Our orchard machinery dealers keep asking for something smaller than a tractor to bring fruit out of the rows. I want a four-wheel remote control transport vehicle with an open load bed: one person walks along with a transmitter and it carries 450 kg. We'd sell about 300 a year. Parts and labour should stay under 3,500 euros each, and dealers must be able to repair it with parts from an ordinary machinery counter.

The bed floor has to take three 600 x 400 mm crates side by side, and the 450 kg may stand anywhere between the axles. It has to pass 1,400 mm gateways, stay under 1,700 mm long and under 800 mm high (aerial aside), and weigh no more than 260 kg empty for the delivery van's lift. The headlands are 2.5 m wide and it must turn round there fully loaded. It needs 150 mm under it, and all four wheels should stay on the ground when one stands on a 150 mm ridge. Think of long 8° slopes on soil and short 15° banks, and at least 6.5 km/h on the flat.

It goes into our 48 V, 2,400 W class, and should last a 7-hour picking day in which it stands most of the time. It lives outdoors in rain and mud. If the radio drops out it must stop, and it must hold on a 15° bank with the power gone. Anyone standing next to it must be able to stop it too, and a dead one must still be pushable by hand.

The designer's answer:

I start with the weights. The pieces add up to about 231 kg. My budget figure in the specification is 201 kg, so I use the heavier one for loads: 681 kg laden, or 6,680 N. Three cases size most things: a loaded turn in the headland, the full load standing over one axle, and one wheel doing all the pulling.

**Turning in 2.5 m**

Steered front wheels lose early. With a wheelbase near 1 m and 35° of lock, the turning radius is 996 / tan 35° = 1.42 m at the centreline. Half the width comes on top, so the circle is at least 4 m. Steering all four wheels still needs at least 2.6 m, with four steering joints. Running the two sides at different speeds turns the carrier on the spot in about 1.9 m with no steering parts. The price is torque, because the tyres must slide. At a grip of 0.7 that takes 0.7 x 3,340 x 996/1,387 x 0.255 = 428 N m a side, or about 450 with rolling.

**A low bed between two narrow sides**

A flat deck over the wheels would lie above 510 mm tyres and lift the load. I put the bed between the wheels, with its floor at 305 mm. It is 620 mm wide inside and flat for 1,290 mm, so the crates' 1,200 x 600 mm fits. Each side unit is 235 mm wide and holds two wheels in line, the drive, and a box on top for batteries and electrics.

A rigid frame would lift a wheel on the ridge. If both sides rocked freely, the bed would tip. With one side bolted to the bed and the other free, the support is a triangle that reaches only 249 mm from the pivots on the centreline, while the load may stand at 498 mm. So both sides rock on 40 mm shafts, and a balance beam under the floor ties them together: one unit's tail rises as the other's falls, and the bed keeps their mean pitch. A wheel on a 150 mm ridge tilts its unit by 8.7°, shared as 4.3° at each pivot. Rubber-padded stops allow 15°.

With 450 kg over an axle, each drop link carries 4,415 x 498 / (2 x 158) = 7.0 kN. On the beam's 353 mm arm, over about 12.5 cm³ at the boss, that is close to 200 MPa, and near 240 with the fore-and-aft pull of the leaning links. The beam is therefore 80 x 40 x 3 tube in S355. When the load is ahead of the pivots the links push, so the beam must also be stiff fore and aft. That rules out a flat bar, and the front cheek is welded against a cross member.

**Two motors, four driven wheels**

2,400 W could be four 600 W motors or two of 1,200 W. Four need four gearboxes, brakes and drives, and a wheel with good grip gets only its own motor's torque. I use one motor a side, with a chain to each wheel. Motor and brake are 205 mm long together, which does not fit across the unit between the chains. A worm gearbox turns the drive through a right angle and lets them lie lengthwise.

The ratio is 15 in the worm and 38/15 in the chains, 38 in all. At 80% efficiency, 7.6 N m gives 231 N m a side at the wheels, and the 30-second peak of 21 N m gives 638. The turn needs 450 N m, which is 178 N m at the gearbox before chain losses. The motor's peak puts 21 x 15 x 0.85 = 268 N m there, against the size 75 gearbox's 280 N m at 500 rpm. The drive cuts the current above that speed, because the rating falls.

With soil resistance at 0.08 of the weight, 8° takes 186 N m a side and 15° takes 286. The spring-applied brake holds 8 x 38 = 304 N m, and 15° asks for 220.

Each axle sits in 30 mm slots and is drawn outward by two M8 adjusters, so each chain is tensioned on its own. The wheels turn on 6204 bearings, which any counter stocks.

**What 300 a year allows**

Press tools and castings would not pay back at this volume, so nearly everything is laser-cut sheet, sawn tube or turned bar, welded in jigs and powder coated. The side rails are 50 x 30 x 4 channel with the open side away from the wheel, which leaves a flat web to clamp the axle and room for the adjusters. S355 goes where the load runs: rails, beam, cross members, hangers and bed floor. The bed walls and their tubes are 1.2 mm S235 to save weight. One cross member under the whole payload sees 4,415 x 0.682 / 8 = 376 N m, about 137 MPa.

Lithium packs would be lighter, but the price aim and the dealers' counter decide for sealed lead-acid. Four 12 V, 20 Ah blocks a side make 48 V and 1,920 Wh in all. The eight weigh 49 kg, which the mass limit can bear. They stand upright, 170 mm tall, in boxes 200 mm high.

**Cables and stopping**

Motor and brake cables leave each box through a split entry frame in its floor, so they keep their plugs. One link cable joins the sides. It runs along the pivot shaft and under the bed, where rocking moves it least. Half a second without signal stops both sides. A single stop button would be out of reach from the other side, so each box has one. Each has a contact for each side, in series with the other button's, and pressing either opens both contactors and closes both brakes. That takes two more cores in the link cable, and the receiver sits above the right button's contacts. A latching lever releases each brake for pushing.

**Assembly and service**

Bed, beam, frames, hubs and boxes are welded and coated first. The beam is pinned under the floor. Each side unit gets its drive, wheels and chains on the bench, then slides into the bed and is held by an end washer and a lock nut. Boxes, electrics, batteries and lids follow. Four screws free the cover over the rear chain, and the batteries lift out through the lid.

**Check against the brief**

- Payload of 450 kg anywhere between the axles: missed at the ends. Over an axle each wheel there carries 450/2 + 58 = 283 kg, and the wheels are rated at 250. The load's centre must stay on the centreline and within 350 mm of the middle on level ground, and closer on slopes, unless the supplier confirms more at walking speed. It needs wheels rated for 283 kg plus what slopes and off-centre loads add, which I still have to work out, and hub bearings sized to match.
- Crates: met, with 20 mm to spare across.
- Width: met, 1,262 of 1,400 mm over the two stop buttons.
- Length: met, 1,506 of 1,700 mm, and 1,548 with the axles fully out.
- Height: met, 700 of 800 mm.
- Empty mass: met by the sum of about 231 of 260 kg, though over my own budget; to be weighed.
- Headland: met, about 1.9 m, with 450 of 638 N m a side at a grip of 0.7.
- Ground clearance: to be checked with the chain guards on and the tyres loaded. Without either, it is 172 mm under the chains at the wheel sprockets and 180 under the drop links on level ground.
- 150 mm ridge: met, 4.3° of 15°.
- Slopes: met on torque, 186 of 231 N m at 8° and 286 of 638 at 15°. Tipping is not shown: with the load over the lower axle the common centre lies 450 x 498/681 = 329 mm out, and on 15° it may be only (498 - 329) / tan 15° = 631 mm high. I still have to work out how high the crates may be stacked.
- Speed: met, 7.6 km/h at 3,000 rpm against 6.5. The motor's 1,200 W give 116 N m a side there, and level soil takes 68.
- 48 V and 2,400 W: met, 4 x 12 V and 2 x 1,200 W.
- 7-hour day: to be tested. I estimate two hours of unbroken driving on firm level ground and 40 minutes on soil. More needs larger batteries, so I must ask the buyer how long it drives in a day.
- Rain and mud: to be tested. The chains run open below and need care. They can also draw in fingers, and keeping hands out is missed: each needs a guard round its sprockets and lower run, within 172 - 150 = 22 mm less what the loaded tyres sink. I still have to work out its shape, with 8.5 mm between the chain and the tyre's lugs and 30 mm of axle travel.
- Radio loss: to be tested with the wheels raised.
- Holding on 15°: met, 304 against 220 N m.
- Stopping by a bystander: met, with a button on each box that stops both sides.
- Pushing by hand: to be tested, since the wheels turn the worm backwards. Laden on soil, the tyres alone resist 0.08 x 6,680 = 534 N, too much for one person. The worm's drag has yet to be worked out, and I must ask the buyer whether a dead one may be unloaded first.
- Repair from a machinery counter: missed for the motor, its drive and the control board; bearings, chains and batteries are counter goods. Question to the buyer: may we stock the motor, its drive and the control board for the dealers instead?
- Cost: not costed; parts and labour must be priced against the 3,500 euros before release. Lead-acid blocks, catalogue gearboxes and work without press tools serve it.

The weak spots are these. The 2 mm bed floor needs a proof load. One wheel pulling alone at 250 kg and a grip of 0.7 puts about 7 kN on the bearing beside its sprocket, which is past a 6204's static rating of about 6.6 kN. The motor clears the box floor by only 3 mm. A 3 A charger shared by both packs needs at least 13 hours.

The model that follows still has the old wheels and hubs, and open chains. I won't release it until both are put right, the cost is worked out and my questions to the buyer are settled.

design.py (build123d, millimetres) builds the pieces and their assembly, and ends with product, the parts list, where each made piece names the folder of its shop programs. Its other words: bodies: what moves as one, the first standing still; joins: how the copies of a body hold; joints: a tree, each at 0 in the pose drawn; loose: taken away before the rest moves; stops: copies that meet at the end of a range; loops: pins that close a linkage; couples: gears, screws, belts and cables; rolls: how it runs on the floor; cables: drawn only; order: each copy with the way it comes from, and how far; show: about six seconds of the product at work; along: threaded on before the wire is fixed; slings: cloth or cord fast to two bodies; carries: the load of its use; yearly: how many are made in a year; spec: the ratings, loads, sizes and flows of such a product; drives: what moves each axis; tools: tool points with their payload. Part 1 of 4:

FILE: design.py
"""Radio-controlled four-wheel skid-steer carrier: an open bed between two chain-driven side units."""

import math

from build123d import *


# x points forward. A side is NEAR (-y) or FAR (+y); on a side unit, v runs outward from the wheels' mid-plane.
NEAR, FAR = -1, 1
SIDES = ENDS = (-1, 1)
UP, DOWN, OUT, IN, FORE, AFT = (0, 0, 1), (0, 0, -1), (0, 1, 0), (0, -1, 0), (1, 0, 0), (-1, 0, 0)
BASE = (Align.CENTER, Align.CENTER, Align.MIN)
HANG = (Align.CENTER, Align.CENTER, Align.MAX)
CLEAR = {3: 3.4, 4: 4.5, 6: 6.6, 8: 9, 10: 11, 12: 13, 35: 35.5}  # clearance holes
PITCH = {3: 0.5, 4: 0.7, 5: 0.8, 6: 1, 8: 1.25, 10: 1.5, 12: 1.75, 35: 1.5}
CLINCH_HOLE = {4: 5.4, 6: 8.7}

# Layout
TRACK, WHEELBASE, TYRE_D = 965, 996, 510
UNIT_Y, AXLE_X, AXLE_Z = TRACK / 2, WHEELBASE / 2, TYRE_D / 2
ROCK = 15  # swing of each unit each way

# Side frame
UNIT_W, DECK_Z, DECK_L = 235, 500, 530
TUBE, TUBE_R, FRAME_WALL = 30, 3, 2
RAIL_L, RAIL_H, RAIL_T = 1090, 50, 4  # square-edged rolled channel, on which the struts stand flat; a loaded skid turn bends the rails sideways with 840 N a wheel
FACE_V = UNIT_W / 2
WEB_V = FACE_V - TUBE
TUBE_V = FACE_V - TUBE / 2
RAIL_TOP = AXLE_Z + RAIL_H / 2
FOOT_X = 512  # where a strut's outer face meets the rail
STRUT_ANGLE = math.degrees(math.atan2(DECK_Z - RAIL_TOP, FOOT_X - DECK_L / 2))
STRUT_L = math.hypot(DECK_Z - RAIL_TOP, FOOT_X - DECK_L / 2)
CROSS_X = (DECK_L - TUBE) / 2
SLOT_X, SLOT_TRAVEL = 504, 30
EYE_D, EYE_T, EYE_REACH = 24, 14, 68
EYE_OFFSET = RAIL_T + EYE_T / 2
PLATE_T = 6
COVER_T, COVER_MARGIN, COVER_PILOT = 1.2, 4, 3.4
STRUT_SCREW = (27, 11)  # along a strut from its foot, and below its outer face
COVER_FOOT = (FOOT_X - STRUT_SCREW[0] * math.cos(math.radians(STRUT_ANGLE)) - STRUT_SCREW[1] * math.sin(math.radians(STRUT_ANGLE)),
              RAIL_TOP + STRUT_SCREW[0] * math.sin(math.radians(STRUT_ANGLE)) - STRUT_SCREW[1] * math.cos(math.radians(STRUT_ANGLE)))
COVER_SCREWS = [(e * x, z) for e in ENDS for x, z in ((CROSS_X, DECK_Z - TUBE / 2), COVER_FOOT)]

# Bed
BED_L, BED_W, FLOOR_Z, WALL_Z = 1300, 620, 305, 670
FLOOR_T, FLOOR_BEND, WALL_T, BED_WALL = 2, 3, 1.2, 1.2
SILL_Z = FLOOR_Z + TUBE
SILL_L = BED_L - 2 * (FLOOR_T + FLOOR_BEND)
SLOPE = 45
WALL_TOP_L = 630
SLOPE_L = (WALL_Z - SILL_Z) / math.sin(math.radians(SLOPE))
SLOPE_X = WALL_TOP_L / 2 + (WALL_Z - SILL_Z) / math.tan(math.radians(SLOPE))
EDGE_Y = BED_W / 2 + WALL_T + TUBE / 2
BED_Y = EDGE_Y + TUBE / 2
POST_X, POST_L = 210, WALL_Z - TUBE - SILL_Z
MEMBER, MEMBER_WALL, MEMBER_XS = 40, 1.5, (-420, -100, 100, 420)  # clear of the inner axle bolts
UNDER_Z = FLOOR_Z - FLOOR_T

# Pivot
PIVOT_D, PIVOT_BORE, JOURNAL_D, PIVOT_THREAD, PIVOT_THREAD_L, RELIEF = 40, 24, 39.86, 35, 20, (32.7, 4)
PIVOT_NUT = (50, 11)
PIVOT_PLATE, PLATE_HOLE, PLATE_CHAMFER = (520, RAIL_H + 6, 3), PIVOT_D + 0.3, 44  # it closes the inner rail's middle into a box
THRUST_T, THRUST_D, END_FLOAT = 3, 55, 0.8
HOUSING_D, HOUSING_BORE, HOUSING_L = 55, 45, 200
BUSH_D, BUSH_L, BUSH_FLANGE, BUSH_PRESS = 46, 30, 3, 0.08  # pressed in, the bore closes by 0.06
THRUST_Y = UNIT_Y - FACE_V - PIVOT_PLATE[2]
HOUSING_Y = THRUST_Y - THRUST_T - BUSH_FLANGE - HOUSING_L / 2
SHOULDER_Y = HOUSING_Y - HOUSING_L / 2 - BUSH_FLANGE - END_FLOAT
JOURNAL_FROM, JOURNAL_TO = UNIT_Y + WEB_V - THRUST_Y, UNIT_Y + WEB_V - SHOULDER_Y
HANGER_PITCH, HANGER_W, HANGER_DROP, HANGER_FOOT, HANGER_T = 100, 2 * MEMBER_XS[2] - MEMBER, 38, 50, 4
NIPPLE = (-math.cos(math.radians(30)), 0, -math.sin(math.radians(30)))  # it points aft and down, above the rails' underside
LINK_D, LINK_X, LINK_Z, GROMMET_HOLE, GROMMET_D = 8, 50, 282, 28, 32  # the link cable's way under the floor; its plugs pass the holes
TIE_VS = (-10, 20)  # where it is tied to the pivot shaft
PEG_D, PEG_WALL, PEG_L, STOP_PLATE, STOP_PAD = 30, 4, 46, (50, 28, 3), (44, 24, 3)  # with the rated load on one wheel a peg bears 4.8 kN
SLANT, SWING = math.radians(STRUT_ANGLE), math.radians(ROCK)
STRUT_AXIS = (FOOT_X - TUBE / 2 * math.sin(SLANT), RAIL_H / 2 - TUBE / 2 * math.cos(SLANT))  # its foot, from the pivot
PEG_LANDS = SILL_Z + STOP_PLATE[2] + STOP_PAD[2] + PEG_D / 2 - AXLE_Z
PEG_ALONG = (PEG_LANDS + STRUT_AXIS[0] * math.sin(SWING) - STRUT_AXIS[1] * math.cos(SWING)) / math.sin(SLANT + SWING)
PEG_X, PEG_RISE = STRUT_AXIS[0] - PEG_ALONG * math.cos(SLANT), STRUT_AXIS[1] + PEG_ALONG * math.sin(SLANT)
STOP_X = PEG_X * math.cos(SWING) + PEG_RISE * math.sin(SWING)

# Balance beam: it crosses under the floor and hangs from both inner rails on drop links, so one unit's tail rises as the other's falls.
# The bed keeps their mean pitch, and both sides bear a load at one end. A load ahead of the pivots makes the short links push,
# so the beam is a tube, stiff fore and aft, and its front cheek is welded against a cross member
BALL_BORE, BALL_D, BALL_W, BALL_RING, BALL_SPHERE, BALL_SEAT = 15, 30, 16, 10, 25, 29.97  # GEG15C; it tilts 6.8 of its 16 degrees
BOSS_D, BOSS_L, DRY_BUSH = 32, 54, (23, 15, 30, 1.5)  # seat, its length, flange and wall
CLEVIS_D, CLEVIS_L, CLEVIS_HEAD, CLEVIS_HOLE, CLEVIS_END = 20, 80, (30, 5), 5, 8  # ISO 2341 B
CHEEK_T, CHEEK_GAP, CHEEK_HOLE, CHEEK_R, CHEEK_FLAT, CHEEK_END = 4, BOSS_L + 2 * DRY_BUSH[3] + 1, CLEVIS_D + 0.3, 32, 60, 15
STUD_D, STUD_L, STUD_SHOULDER, STUD_SEAT, STUD_THREAD, STUD_THREAD_L, STUD_RELIEF = 25, 30, 21, 14.98, 10, 16.5, (7.7, 2.5)  # its nut is tightened to 20 N m
BEAM_STUD_D, BEAM_STUD_L, BEAM_STUD_HOLLOW = 32, 80, (20, 50)  # this shank lies in the beam's end, and is welded along both walls as far as the mitre
DROP_L, DROP_LEAN, DROP_R, DROP_T = 46, 5, 21, BALL_RING  # with this lean the two units swing alike over the whole range
DROP_Y, DROP_H = UNIT_Y - WEB_V - RAIL_T - STUD_L - BALL_W / 2, math.sqrt(DROP_L ** 2 - DROP_LEAN ** 2)
BEAM_X, BEAM_Z = MEMBER_XS[1] - MEMBER / 2 - CHEEK_T - CHEEK_GAP / 2, 228
STUD_X, STUD_Z = BEAM_X - DROP_LEAN, 247
BEAM_L, BEAM_H, BEAM_W, BEAM_WALL, BEAM_R, BEAM_MITRE = 678, 80, 40, 3, 6, 45
BEAM_STUD_Z = STUD_Z - DROP_H
BOSS_RISE = BEAM_Z - (BEAM_STUD_Z - BEAM_STUD_D / 2 - BEAM_WALL + BEAM_H / 2)  # above the tube's middle
BEAM_HOLES, BEAM_HOLE, BEAM_HOLE_PITCH = 3, 40, 70  # in each arm; they lighten it and let it be hosed out
BEAM_HOLE_XS = [e * (k + 1) * BEAM_HOLE_PITCH for e in ENDS for k in range(BEAM_HOLES)]

# Wheel: z runs toward its sprocket
TYRE_W, LUGS, LUG_H, LUG_W = 110, 16, 14, 21
RIM_R, SEAT_R, WELL_R, RIM_HALF, RIM_T = 145, 126.5, 113, 38, 2
DISC_Z, DISC_T, CROWN_Z, VALVE_R = -27, 3, -38, 119
CHAIN_V, TOOTH_W = 73, 7.2
HUB_D, HUB_BORE, HUB_L, SPIGOT_D, CENTRE_HOLE = 60, 42, 151, 57.9, 58
FLANGE_W, FLANGE_R, FLANGE_T, BOLT_CIRCLE = 86, 11, 8, 90  # square
WAIST_D, WAIST_LAND, WAIST_RAMP = 50, 5, 9  # between the flanges
FLANGE_ZS = (DISC_Z, CHAIN_V - TOOTH_W / 2 - FLANGE_T)
BEARING_BORE, BEARING_D, BEARING_W, BEARING_SEAT = 20, 47, 14, 46.98  # 6204-2RS in an N7 seat
AXLE_D, AXLE_L, AXLE_BOLT = 19.96, 2 * WEB_V - 1.5, 240  # a tube, shorter than the stack, which one bolt right through it clamps
SPACER_D, SLEEVE_D, SPACER_BORE, SPACER_LEAD, STACK_PLAY = 30, 28, 21, 1, 0.25  # the wheel goes in with this play a side, which the rails spring shut
SPACER_L, SLEEVE_L = WEB_V - STACK_PLAY - HUB_L / 2, HUB_L - 2 * BEARING_W

# Drive: 15:1 worm, then 15 to 38 teeth; 38:1 in all, 7.6 km/h at 3000 rpm.
# The motor is a traction type: it gives its 1200 W from 1500 rpm up, its field weakened toward top speed, and full torque below that.
# With 450 kg aboard, a turn on the spot takes 270, 450 and 625 N m a side at a grip of 0.42, 0.7 and 0.98; on soil 10 degrees take 215, and 20 degrees 355.
MOTOR_TORQUE, MOTOR_PEAK, EFFICIENCY = 7.6, 21, 0.8  # N m; 231 and 638 a side at the wheels
CHAIN_PITCH, ROLLER, INNER_W, LINK_W, PIN_D, PIN_L, LINK_H, LINK_WAIST, OUTER_T = 12.7, 8.51, 7.75, 11.3, 4.45, 17, 11.81, 9.4, 1.55  # ISO 606 08B-1
DRIVE_TEETH, WHEEL_TEETH, WORM_RATIO = 15, 38, 15
CHAIN_LINKS = {1: 92, -1: 122}  # front and rear
GEAR_X, WORM_RISE, GEAR_FOOT, GEAR_HUB, GEAR_REACH, GEAR_BOLTS = 97.5, 75, 119, 60, 112.5, (120, 90)  # size 75 worm gearbox
GEAR_BASE, GEAR_DRUM = 86, 82  # from the output to the lower feet and the worm's cap, and to the wheel's case
GEAR_SOLE, GEAR_LUG, GEAR_HOLE, GEAR_BOLT = (144, 112), 14, 11, 10  # the feet have plain holes
GEAR_PLATE, GEAR_WINDOW = (150, 2 * WEB_V), (84, 80)  # welded between the top rails, above and below
GEAR_Z = 356  # the motor just clears the box's floor, and the rear chain the pivot shaft
GEAR_SEAT = GEAR_Z + GEAR_FOOT
MOTOR_X, MOTOR_Z, MOTOR_L, MOTOR_D, ROTOR_D = GEAR_X - GEAR_REACH, GEAR_Z + WORM_RISE, 155, 130, 78
TERMINAL_BOX, TERMINAL_AT, TERMINAL_V = (32, 68, 50), (70, 0, -50), -74
B14_D, B14_SPIGOT, B14_CIRCLE, B14_T, MOTOR_SHAFT = 120, 80, 100, 8, 19  # IEC 80 B14 flange
BRAKE_D, BRAKE_L, BRAKE_CIRCLE, BRAKE_BORE, BRAKE_HOLLOW = 103, 49.8, 90, 14, 31
BRAKE_FLANGE, BRAKE_DISC, BRAKE_PLATE, BRAKE_GAP, BRAKE_TAP = 7, 7, 6, 0.2, 13  # the disc rubs on steel on both sides
RELEASE_AT, RELEASE_L, RELEASE_PIN, RELEASE_SWING = 34, 116, 6, 12  # the lever hangs down; pulled aft it latches, and the carrier can be pushed
OUTPUT_BORE, OUTPUT_D, OUTPUT_TAP, OUTPUT_DRILL, PINION_L, PINION_HUB = 28, 27.96, 20, 25, 28, 45
KEY_W, KEY_H, KEY_FLOOR, KEY_TOP, MID_KEY_L, END_KEY_L, END_KEY_V = 8, 7, 10, 17.3, 70, 25, 82.5  # DIN 6885; the sprockets' keys are square-ended, and bear on their whole length
PINION_V = CHAIN_V - TOOTH_W / 2 + PINION_L
OUTPUT_L = 2 * PINION_V - 0.8
COLLAR_D, COLLAR_BORE, COLLAR_L = 35, 29, CHAIN_V - TOOTH_W / 2 - GEAR_HUB
CAP_D, CAP_T = 35, PLATE_T

# Box and lid; places in the box are (x, v)
BOX_H, BOX_T, BOX_BEND = 200, 1.2, 1.2
FOAM_T, FOAM_SQUEEZE = 6, 2  # closed-cell EPDM, 50 kPa at this squeeze
LEDGE, LEDGE_L = 8, DECK_L - 3  # the outer wall's rim is turned in, so that the foam presses each latch with 100 N
BOX_WALL_H, BOX_FLOOR, LID_Z = BOX_H - BOX_T - FOAM_T + FOAM_SQUEEZE, DECK_Z + BOX_T, DECK_Z + BOX_H
PANEL_X, INSIDE_V = DECK_L / 2, FACE_V - BOX_T
LIP, LID_PLAY = 12, 1.3
LID_L, LID_W = DECK_L + 2 * (LID_PLAY + BOX_T), UNIT_W + 2 * (LID_PLAY + BOX_T)
LINER = (LID_L - 2 * (BOX_BEND + BOX_T), LID_W - 2 * (BOX_BEND + BOX_T), FOAM_T)  # it seals the lid, tensions the latches and shields the posts; drawn as latched
LID_OPENS, STAY_L, STAY_W, STAY_T, STAY_X, STAY_LID_V, STAY_WALL_Z = 105, 372, 15, 1.2, 244, 88, 668  # both straps are taut at that angle
LOOP_WIRE, LOOP_W, LOOP_H = 3, 22, 5  # to the wire's middle
LINER_WINDOWS = [(28, 14, e * STAY_X, STAY_LID_V) for e in ENDS]  # size and place
KNUCKLE_D, BOX_KNUCKLE_D, KNUCKLE_L, KNUCKLE_GAP, HINGE_X, HINGE_PIN, HINGE_PLAY = 10, 15, 25, 0.5, 165, 5, 0.3  # one lies against the lip and one against the wall, so the lid's turns clear of the wall
LIP_NOTCH, NOTCH_X = (KNUCKLE_L + 1, 7), HINGE_X + (KNUCKLE_L + KNUCKLE_GAP) / 2  # and the lip clear of the box's knuckle
HINGE_V, HINGE_Z = -FACE_V - BOX_KNUCKLE_D / 2, LID_Z - LIP + 1
LATCH_X, LATCH_Z, LATCH_HOOK, BAIL_HANGS, BAIL_SWINGS, RIVET_HOLE = 175, 658, 25, 161.5, 168, 4.3
BOX_BOLTS = [(e * CROSS_X, v) for e in ENDS for v in (-55, 55)]
BOX_SLEEVE_D, BOX_SLEEVE_HOLE = 10, 10.5  # sleeves bear on the cross ties' upper wall, so the screws don't crush them
PANEL_Z, BREAKER_V, DISPLAY_V = 600, -25, 48
BREAKER_W, BREAKER_NOSE, BREAKER_H, BREAKER_DEPTH, BREAKER_RECESS, BREAKER_SCREWS = 36, 45, 80, 50, 6, 56
DIN_RAIL, GASKET, GASKET_SQUEEZE = (72, 35, 7.5, 27, 1), (BREAKER_W + 10, BREAKER_NOSE + 14, 2.5), 1  # EN 60715 TH 35-7.5: length, width, depth, hat and wall
BREAKER_X = PANEL_X - BOX_T - GASKET[2] + GASKET_SQUEEZE
DIN_RAIL_X = BREAKER_X - BREAKER_DEPTH + BREAKER_RECESS - DIN_RAIL[2]
BREAKER_SLEEVE = PANEL_X - BOX_T - DIN_RAIL_X - DIN_RAIL[4]  # the screws draw the breaker into its gasket until these bear
DISPLAY_HOLE = (45.5, 26.5)
STOP_BUTTON_AT, STOP_BUTTON_HOLE = (212, 590), 22.3  # (x, z) on each box's outer wall, where a hand is clear of the tyres
SOCKET_V, SOCKET_HOLE = -55, 20.2
VENTS, VENT_HOLE = [(-60, 545), (-60, 660)], 40  # (x, z) on the inner wall: inlet and outlet for the charging gas, each over the 5.4 cm2 of EN 62485-2
BATTERY, BATTERY_PITCH, PACK_X, POST = (77, 181, 170), 77, -51, (24, 70)  # 12 V 20 Ah block; in both boxes its posts lie toward +y, with plus forward
BATTERY_XS = [PACK_X + (k - 1.5) * BATTERY_PITCH for k in range(4)]
PACK_L = 4 * BATTERY_PITCH
BATTERY_PAD, STRAP_PAD, END_PAD = (PACK_L, BATTERY[1], 3), (PACK_L - 8, 40, FOAM_T), (150, 40, FOAM_T)  # the foam takes up the blocks' tolerance
BATTERY_Z = BOX_FLOOR + BATTERY_PAD[2]
STOP_ANGLE, STOP_ANGLE_L, STOP_ANGLE_V = 16, 280, BATTERY[1] / 2 + 0.5
BRACE_H, BRACE_W, BRACE_Z = 60, 24, 620  # a channel from wall to wall at each end of the pack, level with its middle
STRAP_W, STRAP_T, STRAP_BEND, STRAP_FOOT = STRAP_PAD[1], 2, 2, BRACE_W - 2
STRAP_SPAN, STRAP_RISE = PACK_L + 2 * (FOAM_T - FOAM_SQUEEZE), BATTERY_Z + BATTERY[2] + FOAM_T - FOAM_SQUEEZE - BRACE_Z
STRAP_HOLE_X = STRAP_SPAN / 2 + STRAP_T + 13
STRAP_SCREWS = [(PACK_X + e * STRAP_HOLE_X, 0) for e in ENDS]
DRIVER, DRIVER_BASE, DRIVER_X, DRIVER_Z, DRIVER_HOLES = (142, 116, 45), 8, 198, 611, (64, 106)
DRIVER_PINS = {"plus": -34, "minus": -17, "phases": 17, "hall": -22, "command": 22}  # across the driver; the phases take three terminals about theirs
DRIVER_SCREWS = [(DRIVER_X + a * DRIVER_HOLES[1] / 2, DRIVER_Z + b * DRIVER_HOLES[0] / 2) for a in ENDS for b in ENDS]
CONTACTOR_AT, CONTACTOR_EARS, FUSE_AT, FUSE_EARS, EAR_T = (200, 70), 54, (148, 60), 44, 4
FLOOR_SCREWS = [*((CONTACTOR_AT[0] + e * CONTACTOR_EARS / 2, CONTACTOR_AT[1]) for e in ENDS), *((FUSE_AT[0], FUSE_AT[1] + e * FUSE_EARS / 2) for e in ENDS)]
BOARD, BOARD_CORNER, BOARD_AT, BOARD_HOLES, BOARD_HOLE, STANDOFF_D, STANDOFF_L = (100, 70, 1.6), 2, (168, -20), (91, 55), 3.2, 4.2, 12
BOARD_SCREWS = [(BOARD_AT[0] + a * BOARD_HOLES[1] / 2, BOARD_AT[1] + b * BOARD_HOLES[0] / 2) for a in ENDS for b in ENDS]
PLUGS = {"supply": (32, 28), "display": (17, 29), "coil": (-12, 29), "stop": (-30, 28), "brake": (-44, 8), "command": (-32, -29), "radio": (-17, -29), "link": (4, -29), "charge": (30, -28)}  # on the board
ENTRY, ENTRY_AT, ENTRY_CUT, ENTRY_EARS, ENTRY_EAR_T, ENTRY_PITCH = (120, 39, 17), (215, -8), (86, 24), 104, 15, 21  # a split frame under the floor closes round cables that have their plugs on
ENTRY_DS = (13, 5, 5, LINK_D)  # phases, Hall sensors, brake and link
ENTRY_VS = [ENTRY_AT[1] + (k - 1.5) * ENTRY_PITCH for k in range(len(ENTRY_DS))]
ENTRY_SCREWS = [(ENTRY_AT[0], ENTRY_AT[1] + e * ENTRY_EARS / 2) for e in ENDS]
DRAINS, DRAIN_D = [(-222, 70), (180, 45)], 8  # for condensation
RECEIVER, RECEIVER_AT, AERIAL_WAY, AERIAL_HOLE = (38, 22, 13), (205, 626), (120, 650), 10  # (x, z) on the outer wall, above the stop button's contacts, and on the inner wall
AERIAL_AT, AERIAL_D, AERIAL_L, AERIAL_MAGNET = (80, -75), 30, 150, (26, 5)
RADIO_AT, RADIO_TURN, RADIO_D = (54, 0), 22, 38

# Toggle latch 75 x 25
TOGGLE_LATCH_L = 75  # length shut, from the lever's tail to the bail's end
TOGGLE_LATCH_W = 25  # width over the bail
TOGGLE_LATCH_T = 1.2  # sheet thickness
TOGGLE_LATCH_XB = 28  # bail's outer end, from the lever's pivot
TOGGLE_LATCH_BAIL_T = 3  # bail's section, across; the wire's diameter
TOGGLE_LATCH_BAIL_H = 3  # bail's section, upright; the same as BAIL_T for a wire
TOGGLE_LATCH_ZP = 8.4  # lever's pivot above the base's back
TOGGLE_LATCH_ZB = 6  # middle of the bail above the base's back
TOGGLE_LATCH_RP = 6.6  # lever's height above its pivot
TOGGLE_LATCH_E = 7  # bail's pivot behind the lever's pivot
TOGGLE_LATCH_PIN = 3  # rivet diameter
TOGGLE_LATCH_BL = 42  # base's tail, from the lever's pivot
TOGGLE_LATCH_HX = [-11, -36]  # screw holes, from the lever's pivot
TOGGLE_LATCH_HOLE = 4.3  # screw hole
TOGGLE_LATCH_LOCK = 0  # padlock hole in the base's tongue; 0 for none

# Blind rivet 4 x 6
BLIND_RIVET_D = 4  # body diameter
BLIND_RIVET_GRIP = BOX_T + TOGGLE_LATCH_T  # stack that it is set in
BLIND_RIVET_HEAD = 8.4  # head diameter
BLIND_RIVET_RIM = 0.59  # thickness of the head's rim, over the sheet
BLIND_RIVET_CROWN = 1.7  # height of the head over the sheet
BLIND_RIVET_SINK = 0.0  # depth of the 120 degree countersink, 0 for a dome head
BLIND_RIVET_BULB = 5.8  # diameter of the set blind end
BLIND_RIVET_MANDREL = 2.45  # mandrel diameter

# Emergency stop 22 mm
EMERGENCY_STOP_D = 22  # threaded body in the hole
EMERGENCY_STOP_COLLAR = 29.5  # collar diameter
EMERGENCY_STOP_COLLAR_H = 11  # collar height
EMERGENCY_STOP_HEAD = 40  # mushroom head diameter
EMERGENCY_STOP_HEAD_H = 14  # head height
EMERGENCY_STOP_RISE = 31  # head's top above the panel, without a key
EMERGENCY_STOP_TRAVEL = 5  # travel to the latch
EMERGENCY_STOP_KEY_D = 0  # lock barrel in the head, 0 for twist release
EMERGENCY_STOP_PANEL = 2  # panel thickness that it is drawn for
EMERGENCY_STOP_MAX_PANEL = 5  # thickest panel
EMERGENCY_STOP_NUT = 29  # fixing ring diameter
EMERGENCY_STOP_NUT_H = 6  # fixing ring height
EMERGENCY_STOP_DEEP = 47  # depth behind the panel's front, without solder tabs
EMERGENCY_STOP_BLOCK_W = 10  # width of one contact block
EMERGENCY_STOP_BLOCK_L = 38  # length of the contact blocks
EMERGENCY_STOP_BLOCKS = 2  # contact blocks side by side
EMERGENCY_STOP_SCREW = 5.5  # head of a terminal screw, turned from behind (0: solder tabs)
EMERGENCY_STOP_TERM_W = 0  # solder tab's width (0: screw terminals)
EMERGENCY_STOP_TERM_T = 0  # solder tab's thickness
EMERGENCY_STOP_TERM_L = 0  # solder tab's length

# GX20 charging socket
CIRCULAR_GX_RING = 4  # pins on the circle
CIRCULAR_GX_MID = 0  # pins in the middle, 0 or 1
CIRCULAR_GX_PC = 11  # pins' circle
CIRCULAR_GX_PIND = 2  # pin diameter
CIRCULAR_GX_THREAD = 20  # thread, pitch 1 mm
CIRCULAR_GX_FRONT = 13  # from the panel's back to the front end
CIRCULAR_GX_FLANGE = 24  # flange diameter
CIRCULAR_GX_FT = 2.5  # flange thickness
CIRCULAR_GX_REAR = 20  # diameter behind the flange
CIRCULAR_GX_BACK = 8.5  # from the panel's back to the insert's end
CIRCULAR_GX_CUP = 5  # length of the solder cups
CIRCULAR_GX_L = 26.5  # length overall
CIRCULAR_GX_INSIDE = 17  # bore for the plug
CIRCULAR_GX_NUT = 23  # nut across flats
CIRCULAR_GX_NUTT = 2  # nut thickness

# Tube plug 40 x 40
TUBE_PLUG_A = 40  # tube outside, longer side or diameter
TUBE_PLUG_B = 40  # tube outside, shorter side or diameter
TUBE_PLUG_ROUND = 0  # 1 for a round tube, 0 for a square or flat one
TUBE_PLUG_R = 4  # corner radius of the tube, outside
TUBE_PLUG_WALL = MEMBER_WALL  # wall of the tube in which the plug is drawn; set it to the tube's own wall
TUBE_PLUG_CAP = 0  # 1 for a cap over the tube, 0 for a plug inside
TUBE_PLUG_HEAD = 5  # thickness of the end that shows
TUBE_PLUG_DEEP = 13  # depth in the tube, or length over it
TUBE_PLUG_SKIN = 1.6  # wall thickness of the plug's sleeve or of the cap

# Grease nipple M6
GREASE_NIPPLE_D = 6  # thread, major diameter
GREASE_NIPPLE_DEEP = 5.5  # length of the thread
GREASE_NIPPLE_AF = 7  # hexagon, across flats
GREASE_NIPPLE_BODY = 3  # height of the hexagon
GREASE_NIPPLE_ANGLE = 0  # the head's lean from the thread's axis
GREASE_NIPPLE_Z = 3  # height at which the head's axis leaves the thread's
GREASE_NIPPLE_OUT = 0  # along the head's axis to its foot
GREASE_NIPPLE_HEAD = 6.5  # diameter of the head's bead, which the coupler grips

# Split pin 5 x 32
SPLIT_PIN_D = 4.5  # diameter over both legs
SPLIT_PIN_L = 32  # length from the eye's foot to the end of the short leg
SPLIT_PIN_C = 9  # width of the eye
SPLIT_PIN_B = 10  # height of the eye
SPLIT_PIN_A = 4  # the long leg beyond the short one
SPLIT_PIN_OPEN = 60  # angle by which each leg is bent
SPLIT_PIN_SUNK = 1.5  # the eye is driven so far into the hole's mouth
SPLIT_PIN_STRAIGHT = 17.2  # the legs are bent over the other mouth


def at(s, x, y, z, up=UP, along=None, top=None):
    """A place on side s, with y outward. up, along and top are the piece's z, x and y."""
    turned = lambda d: Vector(d[0], s * d[1], d[2])
    across = turned(top).cross(turned(up)) if top else turned(along or (UP if up[0] else FORE))
    return Location(Plane((x, s * y, z), x_dir=across, z_dir=turned(up)))


def on(s, x, v, z, up=UP, along=None, top=None):
    """A place on a side unit."""
    return at(s, x, UNIT_Y + v, z, up, along, top)


def point(s, x, v, z):
    return [x, s * (UNIT_Y + v), z]


def polar(r, degrees):
    return r * math.cos(math.radians(degrees)), r * math.sin(math.radians(degrees))


def pressing(points, radius, thickness):
    """The section of bent sheet: one face runs through the points, and the metal lies to its left."""
    with BuildSketch(mode=Mode.PRIVATE) as section:
        with BuildLine():
            FilletPolyline(*points, radius=radius)
            offset(amount=thickness, side=Side.LEFT)
        make_face()
    return section.sketch


def tube(length, wall, start=0, end=0, size=TUBE):
    """Square tube along x with its top face on z = 0; its ends are cut back below that by the two angles."""
    with BuildPart() as cut:
        with BuildSketch(Plane.YZ):
            with Locations((0, -size / 2)):
                RectangleRounded(size, size, TUBE_R)
                RectangleRounded(size - 2 * wall, size - 2 * wall, TUBE_R - wall, mode=Mode.SUBTRACT)
        extrude(amount=length)
        if start or end:
            lean = [math.tan(math.radians(a)) for a in (start, end)]
            with BuildSketch(Plane.XZ):
                Polygon((-lean[0], 1), ((size + 1) * lean[0], -size - 1), (length - (size + 1) * lean[1], -size - 1), (length + lean[1], 1), align=None)
            extrude(amount=size, both=True, mode=Mode.INTERSECT)
    return cut.part


def ring(outside, bore, length, edge=0):
    with BuildPart() as part:
        Cylinder(outside / 2, length, align=BASE)
        Cylinder(bore / 2, length, align=BASE, mode=Mode.SUBTRACT)
        if edge:
            chamfer(part.edges().filter_by(GeomType.CIRCLE), edge)
    return part.part


def slab(length, width, thickness, radius=3):
    with BuildPart() as part:
        with BuildSketch():
            RectangleRounded(length, width, radius)
        extrude(amount=thickness)
    return part.part


def turned(profile):
    """A solid about z from its half section (r, z)."""
    with BuildPart() as part:
        with BuildSketch(Plane.XZ):
            with BuildLine():
                Polyline(*profile, close=True)
            make_face()
        revolve(axis=Axis.Z)
    return part.part


def blind_hole(d, tapped, drilled):
    """Half section of a tapped hole from its mouth down to the drill's point, as (r, depth)."""
    core = round(d - PITCH[d], 1) / 2
    return [(d / 2, 0), (d / 2, tapped), (core, tapped), (core, drilled), (0, drilled + 0.6 * core)]


# ---------------------------------------------------------------- bed

def make_bed_floor():
    outer = FLOOR_BEND + FLOOR_T
    with BuildPart() as floor:
        with BuildSketch(Plane.XZ):
            add(pressing([(-BED_L / 2, FLOOR_T + TUBE), (-BED_L / 2, 0), (BED_L / 2, 0), (BED_L / 2, FLOOR_T + TUBE)], outer, FLOOR_T))
        extrude(amount=BED_Y, both=True)
    return floor.part


def make_bed_wall():
    shoulder = TUBE + SLOPE_X - SILL_L / 2
    with BuildPart() as wall:
        with BuildSketch():
            Polygon((-SILL_L / 2, 0), (SILL_L / 2, 0), (SILL_L / 2, shoulder), (WALL_TOP_L / 2, WALL_Z - FLOOR_Z), (-WALL_TOP_L / 2, WALL_Z - FLOOR_Z), (-SILL_L / 2, shoulder), align=None)
        extrude(amount=WALL_T)
    return wall.part


def make_sill():
    return tube(SILL_L, BED_WALL)


def make_wall_top():
    return tube(WALL_TOP_L, BED_WALL, SLOPE / 2, SLOPE / 2)


def make_wall_slope():
    return tube(SLOPE_L, BED_WALL, 90 - SLOPE, SLOPE / 2)


def make_wall_post():
    return tube(POST_L, BED_WALL)


def make_cross_member():
    return tube(2 * BED_Y, MEMBER_WALL, size=MEMBER)


def make_hanger():
    top = UNDER_Z - AXLE_Z
    with BuildPart() as hanger:
        with BuildSketch():
            Polygon((-HANGER_FOOT / 2, -HANGER_DROP), (HANGER_FOOT / 2, -HANGER_DROP), (HANGER_W / 2, top - MEMBER), (HANGER_W / 2, top), (-HANGER_W / 2, top), (-HANGER_W / 2, top - MEMBER), align=None)
            Circle(HOUSING_D / 2 + 0.15, mode=Mode.SUBTRACT)
            with Locations((LINK_X, LINK_Z - AXLE_Z)):
                Circle(GROMMET_HOLE / 2, mode=Mode.SUBTRACT)
        extrude(amount=HANGER_T)
    return hanger.part


def housing_profile():
    r, seat, bore, end = HOUSING_D / 2, BUSH_D / 2, HOUSING_BORE / 2, HOUSING_L / 2
    half = [(bore, end - BUSH_L), (seat, end - BUSH_L), (seat, end - 0.5), (seat + 0.5, end), (r - 0.5, end), (r, end - 0.5)]
    return half + [(x, -z) for x, z in reversed(half)]


def make_pivot_housing():
    with BuildPart() as housing:
        add(turned(housing_profile()))
        with Locations(Plane.YZ):  # M6 for the grease nipple
            Cylinder(3, HOUSING_D, align=BASE, mode=Mode.SUBTRACT)
    return housing.part


def bush_profile():
    r, bore = (BUSH_D + BUSH_PRESS) / 2, PIVOT_D / 2
    return [(bore, -BUSH_FLANGE + 1), (bore + 1, -BUSH_FLANGE), (HOUSING_D / 2 - 1, -BUSH_FLANGE), (HOUSING_D / 2 - 1, 0), (r, 0), (r, BUSH_L - 2), (r - 0.5, BUSH_L - 1), (bore + 0.5, BUSH_L - 1), (bore, BUSH_L - 1.5)]


def make_pivot_bush():
    return turned(bush_profile())


def make_stop_plate():
    return slab(*STOP_PLATE)


def make_stop_pad():
    return slab(*STOP_PAD)


def make_stop_peg():
    return ring(PEG_D, PEG_D - 2 * PEG_WALL, PEG_L)


def make_peg_plug():
    r, bore = PEG_D / 2, PEG_D / 2 - PEG_WALL
    ribs = [(x, z - 3 * k) for k in range(3) for x, z in ((bore - 1, -2), (bore, -2), (bore, -3), (bore - 1, -3))]
    return turned([(0, 0), (0, 3), (r - 1, 3), (r, 2), (r, 0), (bore - 1, 0), *ribs, (bore - 1, -11), (bore - 2.5, -11), (bore - 2.5, 0)])


# ---------------------------------------------------------------- balance beam

def make_beam_cheek():
    """A rib right across the floor's underside, with the beam's pin at the origin."""
    top = UNDER_Z - BEAM_Z
    with BuildPart() as cheek:
        with BuildSketch() as outline:
            Polygon((-CHEEK_FLAT / 2, -CHEEK_R), (CHEEK_FLAT / 2, -CHEEK_R), (BED_Y, top - CHEEK_END), (BED_Y, top), (-BED_Y, top), (-BED_Y, top - CHEEK_END), align=None)
            fillet(outline.vertices().group_by(Axis.Y)[0], 40)
            Circle(CHEEK_HOLE / 2, mode=Mode.SUBTRACT)
        extrude(amount=CHEEK_T)
    return cheek.part


def make_balance_beam():
    """Rectangular tube about x, with y up. Its mitred ends clear the floor, and lie open for the studs."""
    with BuildPart() as beam:
        with BuildSketch(Plane.YZ):
            RectangleRounded(BEAM_H, BEAM_W, BEAM_R)
            RectangleRounded(BEAM_H - 2 * BEAM_WALL, BEAM_W - 2 * BEAM_WALL, BEAM_R - BEAM_WALL, mode=Mode.SUBTRACT)
        extrude(amount=BEAM_L / 2, both=True)
        with BuildSketch():
            Trapezoid(BEAM_L, BEAM_H, 90 - BEAM_MITRE)
        extrude(amount=BEAM_W, both=True, mode=Mode.INTERSECT)
        with Locations((0, BOSS_RISE)):
            Hole(BOSS_D / 2)
        with Locations(*[(x, 0) for x in BEAM_HOLE_XS]):
            Hole(BEAM_HOLE / 2)
    return beam.part


def make_beam_boss():
    r, bore = BOSS_D / 2, DRY_BUSH[0] / 2
    half = [(bore, BOSS_L / 2 - 1.5), (bore + 1.5, BOSS_L / 2), (r - 0.5, BOSS_L / 2), (r, BOSS_L / 2 - 0.5)]
    return turned(half + [(x, -z) for x, z in reversed(half)])


def stud_profile(d, length):
    """Half section of a stud whose shank has this diameter and length."""
    r, face, seat, t, neck = d / 2, STUD_SHOULDER / 2, STUD_SEAT / 2, STUD_THREAD / 2, STUD_RELIEF[0] / 2
    shoulder = length + BALL_W - 0.5  # short of the ball's face, so that the nut clamps it
    end = shoulder + STUD_THREAD_L
    return [(0, 0), (r, 0), (r, length - r + face), (face, length), (seat, length), (seat, shoulder - 0.5), (seat - 0.5, shoulder), (neck, shoulder),
            (neck, shoulder + STUD_RELIEF[1]), (t, shoulder + STUD_RELIEF[1]), (t, end - 1), (t - 1, end), (0, end)]


def make_link_stud():
    return turned(stud_profile(STUD_D, STUD_L))


def make_beam_stud():
    r, deep = BEAM_STUD_HOLLOW[0] / 2, BEAM_STUD_HOLLOW[1]
    return turned([(0, deep + 0.6 * r), (r, deep), (r, 0), *stud_profile(BEAM_STUD_D, BEAM_STUD_L)[1:]])


def drop_link(bore):
    with BuildPart() as link:
        with BuildSketch():
            SlotCenterToCenter(DROP_L, 2 * DROP_R)
            with GridLocations(DROP_L, 0, 2, 1):
                Circle(bore / 2, mode=Mode.SUBTRACT)
        extrude(amount=DROP_T)
    return link.part


def make_drop_link():
    with BuildPart() as link:
        add(drop_link(BALL_SEAT))
        chamfer([e for e in link.faces().sort_by(Axis.Z)[-1].edges().filter_by(GeomType.CIRCLE) if e.radius < DROP_R - 1], 0.5)
    return link.part


def make_joint_ball():
    with BuildPart() as ball:
        Sphere(BALL_SPHERE / 2)
        Cylinder(BALL_D / 2, BALL_W, mode=Mode.INTERSECT)
        Cylinder(BALL_BORE / 2, BALL_W, mode=Mode.SUBTRACT)
    return ball.part


def make_joint_ring():
    with BuildPart() as race:
        Cylinder(BALL_D / 2, BALL_RING)
        chamfer(race.edges().filter_by(GeomType.CIRCLE), 0.3)
        Sphere(BALL_SPHERE / 2 + 0.03, mode=Mode.SUBTRACT)
    return race.part


def make_beam_bush():
    seat, length, flange, wall = DRY_BUSH
    return turned([(CLEVIS_D / 2 + 0.02, -length), (seat / 2 - 0.2, -length), (seat / 2, 0.6 - length), (seat / 2, 0), (flange / 2, 0), (flange / 2, wall), (CLEVIS_D / 2 + 1, wall), (CLEVIS_D / 2 + 0.02, wall - 1)])


def make_beam_pin():
    r, (head, high) = CLEVIS_D / 2, CLEVIS_HEAD
    with BuildPart() as pin:
        add(turned([(0, -CLEVIS_L), (r - 1.6, -CLEVIS_L), (r, 4 - CLEVIS_L), (r, 0), (head / 2, 0), (head / 2, high - 2), (head / 2 - 2, high), (0, high)]))
        with Locations(Location((0, 0, CLEVIS_END - CLEVIS_L), (0, 90, 0))):
            Cylinder(CLEVIS_HOLE / 2, head, mode=Mode.SUBTRACT)
    return pin.part


def make_split_pin():
    gap = 0.01 * SPLIT_PIN_D  # half the play between the legs
    r, h = (SPLIT_PIN_C - SPLIT_PIN_D) / 2 + gap, SPLIT_PIN_B - SPLIT_PIN_C / 2  # inside of the eye, and its centre
    r_foot = (h * h + gap * gap - r * r) / (2 * (r - gap))
    x, z = (r_foot + gap) * r / (r_foot + r), r_foot * h / (r_foot + r)
    bend, turn = SPLIT_PIN_D, math.radians(SPLIT_PIN_OPEN)
    with BuildPart() as pin:
        for side, length in ((1, SPLIT_PIN_L + SPLIT_PIN_A), (-1, SPLIT_PIN_L)):
            with BuildSketch() as section:  # half-round wire, the flat inside
                Circle(SPLIT_PIN_D / 2)
                with Locations((side * (gap - SPLIT_PIN_D), 0)):
                    Rectangle(2 * SPLIT_PIN_D, 2 * SPLIT_PIN_D, mode=Mode.SUBTRACT)
            x_bent, z_bent, tail = side * (gap + bend - bend * math.cos(turn)), -SPLIT_PIN_STRAIGHT - bend * math.sin(turn), length - SPLIT_PIN_STRAIGHT - bend * turn
            with BuildLine(Plane.XZ) as leg:
                Line((side * gap, 0), (side * gap, -SPLIT_PIN_STRAIGHT))
                TangentArc((side * gap, -SPLIT_PIN_STRAIGHT), (x_bent, z_bent), tangent=(0, -1))
                Line((x_bent, z_bent), (x_bent + side * tail * math.sin(turn), z_bent - tail * math.cos(turn)))
            sweep(section.sketch, path=leg.line)
        with BuildLine(Plane.XZ) as eye_line:
            foot = TangentArc((-gap, 0), (-x, z), tangent=(0, 1))
            eye = TangentArc((-x, z), (x, z), tangent=foot % 1)
            TangentArc((x, z), (gap, 0), tangent=eye % 1)
        sweep(section.sketch, path=eye_line.line)
    return pin.part


# ---------------------------------------------------------------- side frame

def make_outer_rail():
    with BuildPart() as rail:
        with BuildSketch(Plane.YZ):
            Rectangle(RAIL_H, TUBE, align=(Align.CENTER, Align.MIN))
            with Locations((0, RAIL_T)):
                Rectangle(RAIL_H - 2 * RAIL_T, TUBE, align=(Align.CENTER, Align.MIN), mode=Mode.SUBTRACT)
        extrude(amount=RAIL_L / 2, both=True)
        with BuildSketch():
            with GridLocations(2 * SLOT_X, 0, 2, 1):
                SlotCenterToCenter(SLOT_TRAVEL, CLEAR[12])
        extrude(amount=RAIL_T, mode=Mode.SUBTRACT)
    return rail.part


def make_inner_rail():
    with BuildPart() as rail:
        add(make_outer_rail())
        Cylinder(PIVOT_D / 2, TUBE, align=BASE, mode=Mode.SUBTRACT)
    return rail.part


def make_rail_end():
    with BuildPart() as plate:
        with BuildSketch() as outline:
            Rectangle(TUBE, RAIL_H, align=(Align.MIN, Align.CENTER))
            fillet(outline.vertices(), 1)
            with Locations((EYE_OFFSET, 0)):
                Circle(CLEAR[8] / 2, mode=Mode.SUBTRACT)
        extrude(amount=RAIL_T)
    return plate.part


def make_strut():
    with BuildPart() as strut:
        add(tube(STRUT_L, FRAME_WALL, 90 - STRUT_ANGLE, STRUT_ANGLE / 2))
        with Locations(Location((STRUT_SCREW[0], 0, -STRUT_SCREW[1]), (90, 0, 0))):
            Cylinder(COVER_PILOT / 2, TUBE, mode=Mode.SUBTRACT)
    return strut.part


def make_top_rail():
    with BuildPart() as rail:
        add(tube(DECK_L, FRAME_WALL, STRUT_ANGLE / 2, STRUT_ANGLE / 2))
        with Locations(*[Location((DECK_L / 2 + e * CROSS_X, 0, -TUBE / 2), (90, 0, 0)) for e in ENDS]):
            Cylinder(COVER_PILOT / 2, TUBE, align=BASE, mode=Mode.SUBTRACT)
    return rail.part


def make_cross_tie():
    with BuildPart() as tie:
        add(tube(2 * WEB_V, FRAME_WALL))
        with Locations(*[(WEB_V + v, 0, 0) for _, v in BOX_BOLTS[:2]]):
            Hole(CLEAR[6] / 2)
        with Locations(*[(WEB_V + v, 0, -TUBE) for _, v in BOX_BOLTS[:2]]):
            Cylinder(BOX_SLEEVE_HOLE / 2, TUBE / 2, align=BASE, mode=Mode.SUBTRACT)
    return tie.part


def make_gearbox_plate():
    with BuildPart() as plate:
        with BuildSketch():
            RectangleRounded(*GEAR_PLATE, 3)
            RectangleRounded(*GEAR_WINDOW, 15, mode=Mode.SUBTRACT)
            with GridLocations(*GEAR_BOLTS, 2, 2):
                Circle(CLEAR[GEAR_BOLT] / 2, mode=Mode.SUBTRACT)
        extrude(amount=PLATE_T)
    return plate.part


def make_pivot_plate():
    with BuildPart() as plate:
        add(slab(*PIVOT_PLATE))
        with Locations(*[(e * STUD_X, STUD_Z - AXLE_Z) for e in ENDS]):  # for the stud, at either end so that one plate fits both sides
            Hole(STUD_D / 2 + 0.15)
        with Locations((0, 0, PIVOT_PLATE[2])):
            CounterSinkHole(PLATE_HOLE / 2, PLATE_CHAMFER / 2, counter_sink_angle=90)
    return plate.part


def pivot_profile():
    r, j, t, bore, end = PIVOT_D / 2, JOURNAL_D / 2, PIVOT_THREAD / 2, PIVOT_BORE / 2, JOURNAL_TO + PIVOT_THREAD_L
    return [(bore, 0), (r - 1, 0), (r, 1), (r, JOURNAL_FROM), (j, JOURNAL_FROM), (j, JOURNAL_TO - 0.5), (j - 0.5, JOURNAL_TO), (RELIEF[0] / 2, JOURNAL_TO),
            (RELIEF[0] / 2, JOURNAL_TO + RELIEF[1]), (t, JOURNAL_TO + RELIEF[1]), (t, end - 1.2), (t - 1.2, end), (bore, end)]


def make_pivot_shaft():
    return turned(pivot_profile())

def make_thrust_washer():
    return ring(THRUST_D, PIVOT_D + 0.3, THRUST_T)


def make_end_washer():
    return ring(THRUST_D, CLEAR[PIVOT_THREAD], PLATE_T)


def make_pivot_nut():
    with BuildPart() as nut:
        add(ring(PIVOT_NUT[0], PIVOT_THREAD, PIVOT_NUT[1]))
        with PolarLocations(PIVOT_NUT[0] / 2, 4):
            Box(5, 6, PIVOT_NUT[1], align=BASE, mode=Mode.SUBTRACT)
    return nut.part


def make_cover():
    inset, run = COVER_MARGIN / 2 / math.sin(math.radians(STRUT_ANGLE)), 1 / math.tan(math.radians(STRUT_ANGLE))
    high = DECK_Z - COVER_MARGIN - RAIL_TOP
    with BuildPart() as cover:
        with BuildSketch() as outline:
            Polygon((inset - FOOT_X, 0), (FOOT_X - inset, 0), (FOOT_X - inset - high * run, high), (inset + high * run - FOOT_X, high), align=None)
            fillet(outline.vertices(), 1.5)
            with Locations(*[(x, z - RAIL_TOP) for x, z in COVER_SCREWS]):
                Circle(CLEAR[4] / 2, mode=Mode.SUBTRACT)
        extrude(amount=COVER_T)
    return cover.part


# ---------------------------------------------------------------- wheel

def hub_waist():
    low, high = FLANGE_ZS[0] + FLANGE_T + WAIST_LAND, FLANGE_ZS[1] - WAIST_LAND
    return [(HUB_D / 2, high), (WAIST_D / 2, high - WAIST_RAMP), (WAIST_D / 2, low + WAIST_RAMP), (HUB_D / 2, low)]


def hub_profile():
    end, seat, spigot = HUB_L / 2, BEARING_SEAT / 2, SPIGOT_D / 2
    mouth = [(HUB_BORE / 2, end - BEARING_W), (seat, end - BEARING_W), (seat, end - 0.5), (seat + 0.5, end), (spigot - 0.5, end), (spigot, end - 0.5)]
    low, high = FLANGE_ZS[0] + FLANGE_T, FLANGE_ZS[1]
    return mouth + [(spigot, high), (HUB_D / 2, high), *hub_waist(), (HUB_D / 2, low), (spigot, low)] + [(r, -z) for r, z in reversed(mouth)]


def make_hub_barrel():
    return turned(hub_profile())


def flange_blank():
    with BuildPart() as blank:
        with BuildSketch():
            RectangleRounded(FLANGE_W, FLANGE_W, FLANGE_R, rotation=45)
            Circle(SPIGOT_D / 2 + 0.15, mode=Mode.SUBTRACT)
        extrude(amount=FLANGE_T)
    return blank.part


def make_hub_flange():
    with BuildPart() as flange:
        add(flange_blank())
        with PolarLocations(BOLT_CIRCLE / 2, 4):  # M8
            Cylinder(4, FLANGE_T, align=BASE, mode=Mode.SUBTRACT)
    return flange.part


def tapped_shaft(d, length, thread, tapped, drilled):
    """Half section of a shaft with a tapped hole in each end."""
    end = [(r, length / 2 - depth) for r, depth in reversed(blind_hole(thread, tapped, drilled))] + [(d / 2 - 0.8, length / 2), (d / 2, length / 2 - 0.8)]
    return end + [(r, -z) for r, z in reversed(end)]


def make_axle():
    return ring(AXLE_D, CLEAR[12], AXLE_L, 0.8)


def make_axle_sleeve():
    return ring(SLEEVE_D, SPACER_BORE, SLEEVE_L, 0.3)


def make_axle_spacer():
    with BuildPart() as spacer:
        add(ring(SPACER_D, SPACER_BORE, SPACER_L))
        chamfer(spacer.edges().filter_by(GeomType.CIRCLE).group_by(SortBy.RADIUS)[-1], SPACER_LEAD)
        chamfer(spacer.edges().filter_by(GeomType.CIRCLE).group_by(SortBy.RADIUS)[0], 0.3)
    return spacer.part


def make_tyre():
    crown, half, rib = TYRE_D / 2 - LUG_H, TYRE_W / 2, 197

    def carcass(less, bead):
        with BuildSketch(mode=Mode.PRIVATE) as section:
            with BuildLine():
                Polyline(*bead)
                ThreePointArc(bead[-1], (178, half - less), (rib, half - 1.5 - less))
                ThreePointArc((rib, half - 1.5 - less), (218 - 0.5 * less, 45 - 0.9 * less), (232 - 0.8 * less, 30 - 0.6 * less))
                ThreePointArc((232 - 0.8 * less, 30 - 0.6 * less), (crown - less, 0), (232 - 0.8 * less, 0.6 * less - 30))
                ThreePointArc((232 - 0.8 * less, 0.6 * less - 30), (218 - 0.5 * less, 0.9 * less - 45), (rib, 1.5 + less - half))
                ThreePointArc((rib, 1.5 + less - half), (178, less - half), (bead[-1][0], -bead[-1][1]))
                Polyline(*[(r, -z) for r, z in reversed(bead)], bead[0])
            make_face()
        return section.sketch

    plan = [(-LUG_W / 2, -half - 5), (LUG_W / 2, -half - 5), (LUG_W / 2 + 3, -38), (47, -7), (48, 2), (42, 8), (33, 8), (4 - LUG_W / 2, -29)]
    with BuildPart() as tyre:
        for k in range(2 * LUGS):  # lugs from the two shoulders in turn
            with BuildSketch(Rot(0, 0, k * 180 / LUGS) * Location(Plane.YZ.offset(rib - 10))):
                Polygon(*([(t, -z) for t, z in reversed(plan)] if k % 2 else plan), align=None)
        extrude(amount=80)
        with BuildSketch(Plane.XZ):
            with BuildLine():
                ThreePointArc((TYRE_D / 2 - 15, half + 1), (TYRE_D / 2, 0), (TYRE_D / 2 - 15, -half - 1))
                Polyline((TYRE_D / 2 - 15, -half - 1), (rib + 3, -half), (rib + 3, half), (TYRE_D / 2 - 15, half + 1))
            make_face()
        revolve(axis=Axis.Z, mode=Mode.INTERSECT)
        with BuildSketch(Plane.XZ):
            add(carcass(0, [(SEAT_R, RIM_HALF - 5), (SEAT_R + 5, RIM_HALF), (RIM_R - 6, RIM_HALF), (RIM_R + 2, RIM_HALF + 8)]))
        revolve(axis=Axis.Z)
        with BuildSketch(Plane.XZ):  # kerb rib on each side wall
            with Locations((rib - 4, half - 1.2), (rib - 4, 1.2 - half)):
                Circle(1.8)
        revolve(axis=Axis.Z)
        with BuildSketch(Plane.XZ):
            add(carcass(7, [(SEAT_R - 1, RIM_HALF - 12), (RIM_R - 4, RIM_HALF - 9), (RIM_R + 5, RIM_HALF + 1)]))
        revolve(axis=Axis.Z, mode=Mode.SUBTRACT)
    return tyre.part


def make_rim():
    half = [(WELL_R, 12), (SEAT_R, 20), (SEAT_R, RIM_HALF), (RIM_R - 6, RIM_HALF), (RIM_R, RIM_HALF + 7), (RIM_R, RIM_HALF + 10)]
    skirt = WELL_R - RIM_T - DISC_T + 0.3
    dish = [(skirt, -4), (skirt, CROWN_Z + 6), (skirt - 7, CROWN_Z), (88, CROWN_Z), (78, DISC_Z), (CENTRE_HOLE / 2, DISC_Z)]
    with BuildPart() as rib:
        with BuildSketch(Plane.YZ.offset(37)):
            with Locations((0, DISC_Z - DISC_T + 1)):
                Ellipse(3, 1.5)
        with BuildSketch(Plane.YZ.offset(88)):
            with Locations((0, DISC_Z - DISC_T + 1)):
                Ellipse(13, 10.5)
        loft()
        add(turned([(0, 0), (0, DISC_Z - 1), (78, DISC_Z - 1), (88, CROWN_Z - 1), (100, CROWN_Z - 1), (100, 0)]), mode=Mode.SUBTRACT)
    with BuildPart() as rim:
        with BuildSketch(Plane.XZ):
            add(pressing([(r, -z) for r, z in reversed(half)] + half, 3, RIM_T))
            add(pressing(dish, 6, DISC_T))
        revolve(axis=Axis.Z)
        with PolarLocations(0, 4, 45):
            add(rib.part)
        with PolarLocations(BOLT_CIRCLE / 2, 4):
            Cylinder(CLEAR[8] / 2, 2 * RIM_HALF, align=HANG, mode=Mode.SUBTRACT)
        with Locations((*polar(95, 105), 0)):
            Cylinder(6.5, 2 * RIM_HALF, align=HANG, mode=Mode.SUBTRACT)
        with Locations((0, VALVE_R, 0)):
            Cylinder(4, 2 * RIM_HALF, align=HANG, mode=Mode.SUBTRACT)
    return rim.part


def make_valve():
    return turned([(0, -12), (4, -12), (4, -30), (3, -33), (3, -38), (4.5, -38), (4.5, -47), (0, -47)])


def make_bearing_inner_ring():
    return ring(28.6, BEARING_BORE, BEARING_W)


def make_bearing_outer_ring():
    return ring(BEARING_D, 29.2, BEARING_W, 0.3)


def make_tensioner():
    with BuildPart() as tensioner:
        with Locations(Location((0, 0, EYE_T / 2), (0, 90, 0))):
            Cylinder(4, EYE_REACH, align=BASE)
        Cylinder(EYE_D / 2, EYE_T, align=BASE)
        Cylinder(6.25, EYE_T, align=BASE, mode=Mode.SUBTRACT)
    return tensioner.part


# ---------------------------------------------------------------- chain drive

def pitch_radius(teeth):
    return CHAIN_PITCH / 2 / math.sin(math.pi / teeth)


def sprocket(teeth, bore):
    """ISO 606 teeth about z, centred on z = 0, with a gap on +x."""
    p, seat, flank = pitch_radius(teeth), 0.505 * ROLLER, 0.12 * ROLLER * (teeth + 2)
    tips, side, t = p + 0.31 * ROLLER, 0.13 * CHAIN_PITCH, math.radians(70 - 45 / teeth)
    end, centre = (p - seat * math.cos(t), seat * math.sin(t)), (p - (seat + flank) * math.cos(t), (seat + flank) * math.sin(t))
    far, r = math.hypot(*centre), tips + 0.3
    turn = math.atan2(centre[1], centre[0]) - math.acos((far ** 2 + r ** 2 - flank ** 2) / (2 * far * r))
    tip = (r * math.cos(turn), r * math.sin(turn))
    a = (math.atan2(end[1] - centre[1], end[0] - centre[0]) + math.atan2(tip[1] - centre[1], tip[0] - centre[0])) / 2
    mid = (centre[0] + flank * math.cos(a), centre[1] + flank * math.sin(a))
    root, w = tips - CHAIN_PITCH / 2, TOOTH_W / 2
    with BuildSketch(mode=Mode.PRIVATE) as gap:
        with BuildLine():
            ThreePointArc(end, (p - seat, 0), (end[0], -end[1]))
            ThreePointArc((end[0], -end[1]), (mid[0], -mid[1]), (tip[0], -tip[1]))
            Polyline((tip[0], -tip[1]), (r + 1, -tip[1]), (r + 1, tip[1]), tip)
            ThreePointArc(tip, mid, end)
        make_face()
    with BuildPart() as wheel:
        add(turned([(bore / 2, -w), (root, -w), (tips, side - w), (tips, w - side), (root, w), (bore / 2, w)]))
        with BuildSketch():
            with PolarLocations(0, teeth):
                add(gap.sketch)
        extrude(amount=TOOTH_W, both=True, mode=Mode.SUBTRACT)
    return wheel.part


def make_wheel_sprocket():
    with BuildPart() as wheel:
        add(sprocket(WHEEL_TEETH, CENTRE_HOLE))
        with PolarLocations(BOLT_CIRCLE / 2, 4):
            Hole(CLEAR[8] / 2)
    return wheel.part


def make_drive_sprocket():
    with BuildPart() as wheel:
        add(sprocket(DRIVE_TEETH, OUTPUT_BORE))
        with Locations((0, 0, TOOTH_W / 2)):
            add(ring(PINION_HUB, OUTPUT_BORE, PINION_L - TOOTH_W))
        with Locations((KEY_TOP / 2, 0, 0)):
            Box(KEY_TOP, KEY_W, 3 * PINION_L, mode=Mode.SUBTRACT)
    return wheel.part


def chain_layout(e):
    """The pins of the chain to end e, seen with its wheel to the right, and the angle of the wheel's topmost gap.
    The upper run is taut; the lower one sags in an arc that takes up the slack."""
    r1, r2, wheel = pitch_radius(DRIVE_TEETH), pitch_radius(WHEEL_TEETH), Vector(AXLE_X - e * GEAR_X, AXLE_Z - GEAR_Z)
    heading = lambda d: math.degrees(math.atan2(d.Y, d.X))
    top = heading(wheel) + math.degrees(math.acos((r1 - r2) / wheel.length))
    taut = math.sqrt(wheel.length ** 2 - (r1 - r2) ** 2) / CHAIN_PITCH
    low, high = 600, 60000
    for _ in range(40):
        sag = (low + high) / 2
        opening = math.acos(((sag - r1) ** 2 + wheel.length ** 2 - (sag - r2) ** 2) / (2 * (sag - r1) * wheel.length))
        centre = Vector(*polar(sag - r1, heading(wheel) + math.degrees(opening)))
        leave, meet = heading(wheel - centre), heading(-centre)
        wrap, slack = WHEEL_TEETH * (top - leave) / 360, sag * math.radians(leave - meet) / CHAIN_PITCH
        too_long = taut + wrap + slack + DRIVE_TEETH * (meet + 360 - top) / 360 > CHAIN_LINKS[e]
        low, high = (sag, high) if too_long else (low, sag)
    first, pins = (top - 90) * DRIVE_TEETH / 360 % 1, []
    for s in (first + k for k in range(CHAIN_LINKS[e])):
        if s < taut:
            pins.append(Vector(*polar(r1, top)) + Vector(*polar(s * CHAIN_PITCH, top - 90)))
        elif s < taut + wrap:
            pins.append(wheel + Vector(*polar(r2, top - (s - taut) * 360 / WHEEL_TEETH)))
        elif s < taut + wrap + slack:
            pins.append(centre + Vector(*polar(sag, leave - math.degrees((s - taut - wrap) * CHAIN_PITCH / sag))))
        else:
            pins.append(Vector(*polar(r1, meet - (s - taut - wrap - slack) * 360 / DRIVE_TEETH)))
    step = 360 / WHEEL_TEETH
    return pins, 90 + (top - (first - taut) * step - 90 + step / 2) % step - step / 2


def chain(e):
    with BuildSketch(mode=Mode.PRIVATE) as plate:
        SlotCenterToCenter(CHAIN_PITCH, LINK_H)
        with GridLocations(0, LINK_WAIST + CHAIN_PITCH, 1, 2):
            Circle(CHAIN_PITCH / 2, mode=Mode.SUBTRACT)
    with BuildPart() as inner:
        with BuildSketch(Plane.XY.offset(INNER_W / 2), Plane.XY.offset(-LINK_W / 2)):
            add(plate.sketch)
        extrude(amount=(LINK_W - INNER_W) / 2)
        with GridLocations(CHAIN_PITCH, 0, 2, 1):
            Cylinder(ROLLER / 2, INNER_W)
            Cylinder(PIN_D / 2 + 0.04, PIN_L, mode=Mode.SUBTRACT)
    with BuildPart() as outer:
        with BuildSketch(Plane.XY.offset(LINK_W / 2 + 0.05), Plane.XY.offset(-LINK_W / 2 - 0.05 - OUTER_T)):
            add(plate.sketch)
        extrude(amount=OUTER_T)
        with GridLocations(CHAIN_PITCH, 0, 2, 1):
            Cylinder(PIN_D / 2, PIN_L)
    pins, _ = chain_layout(e)
    places = [Location((p + q) / 2, (0, 0, math.degrees(math.atan2(q.Y - p.Y, q.X - p.X)))) for p, q in zip(pins, pins[1:] + pins[:1])]
    return Part(Compound([(inner, outer)[k % 2].part.solid().moved(place) for k, place in enumerate(places)]).wrapped)


def make_front_chain():
    return chain(1)


def make_rear_chain():
    return chain(-1)
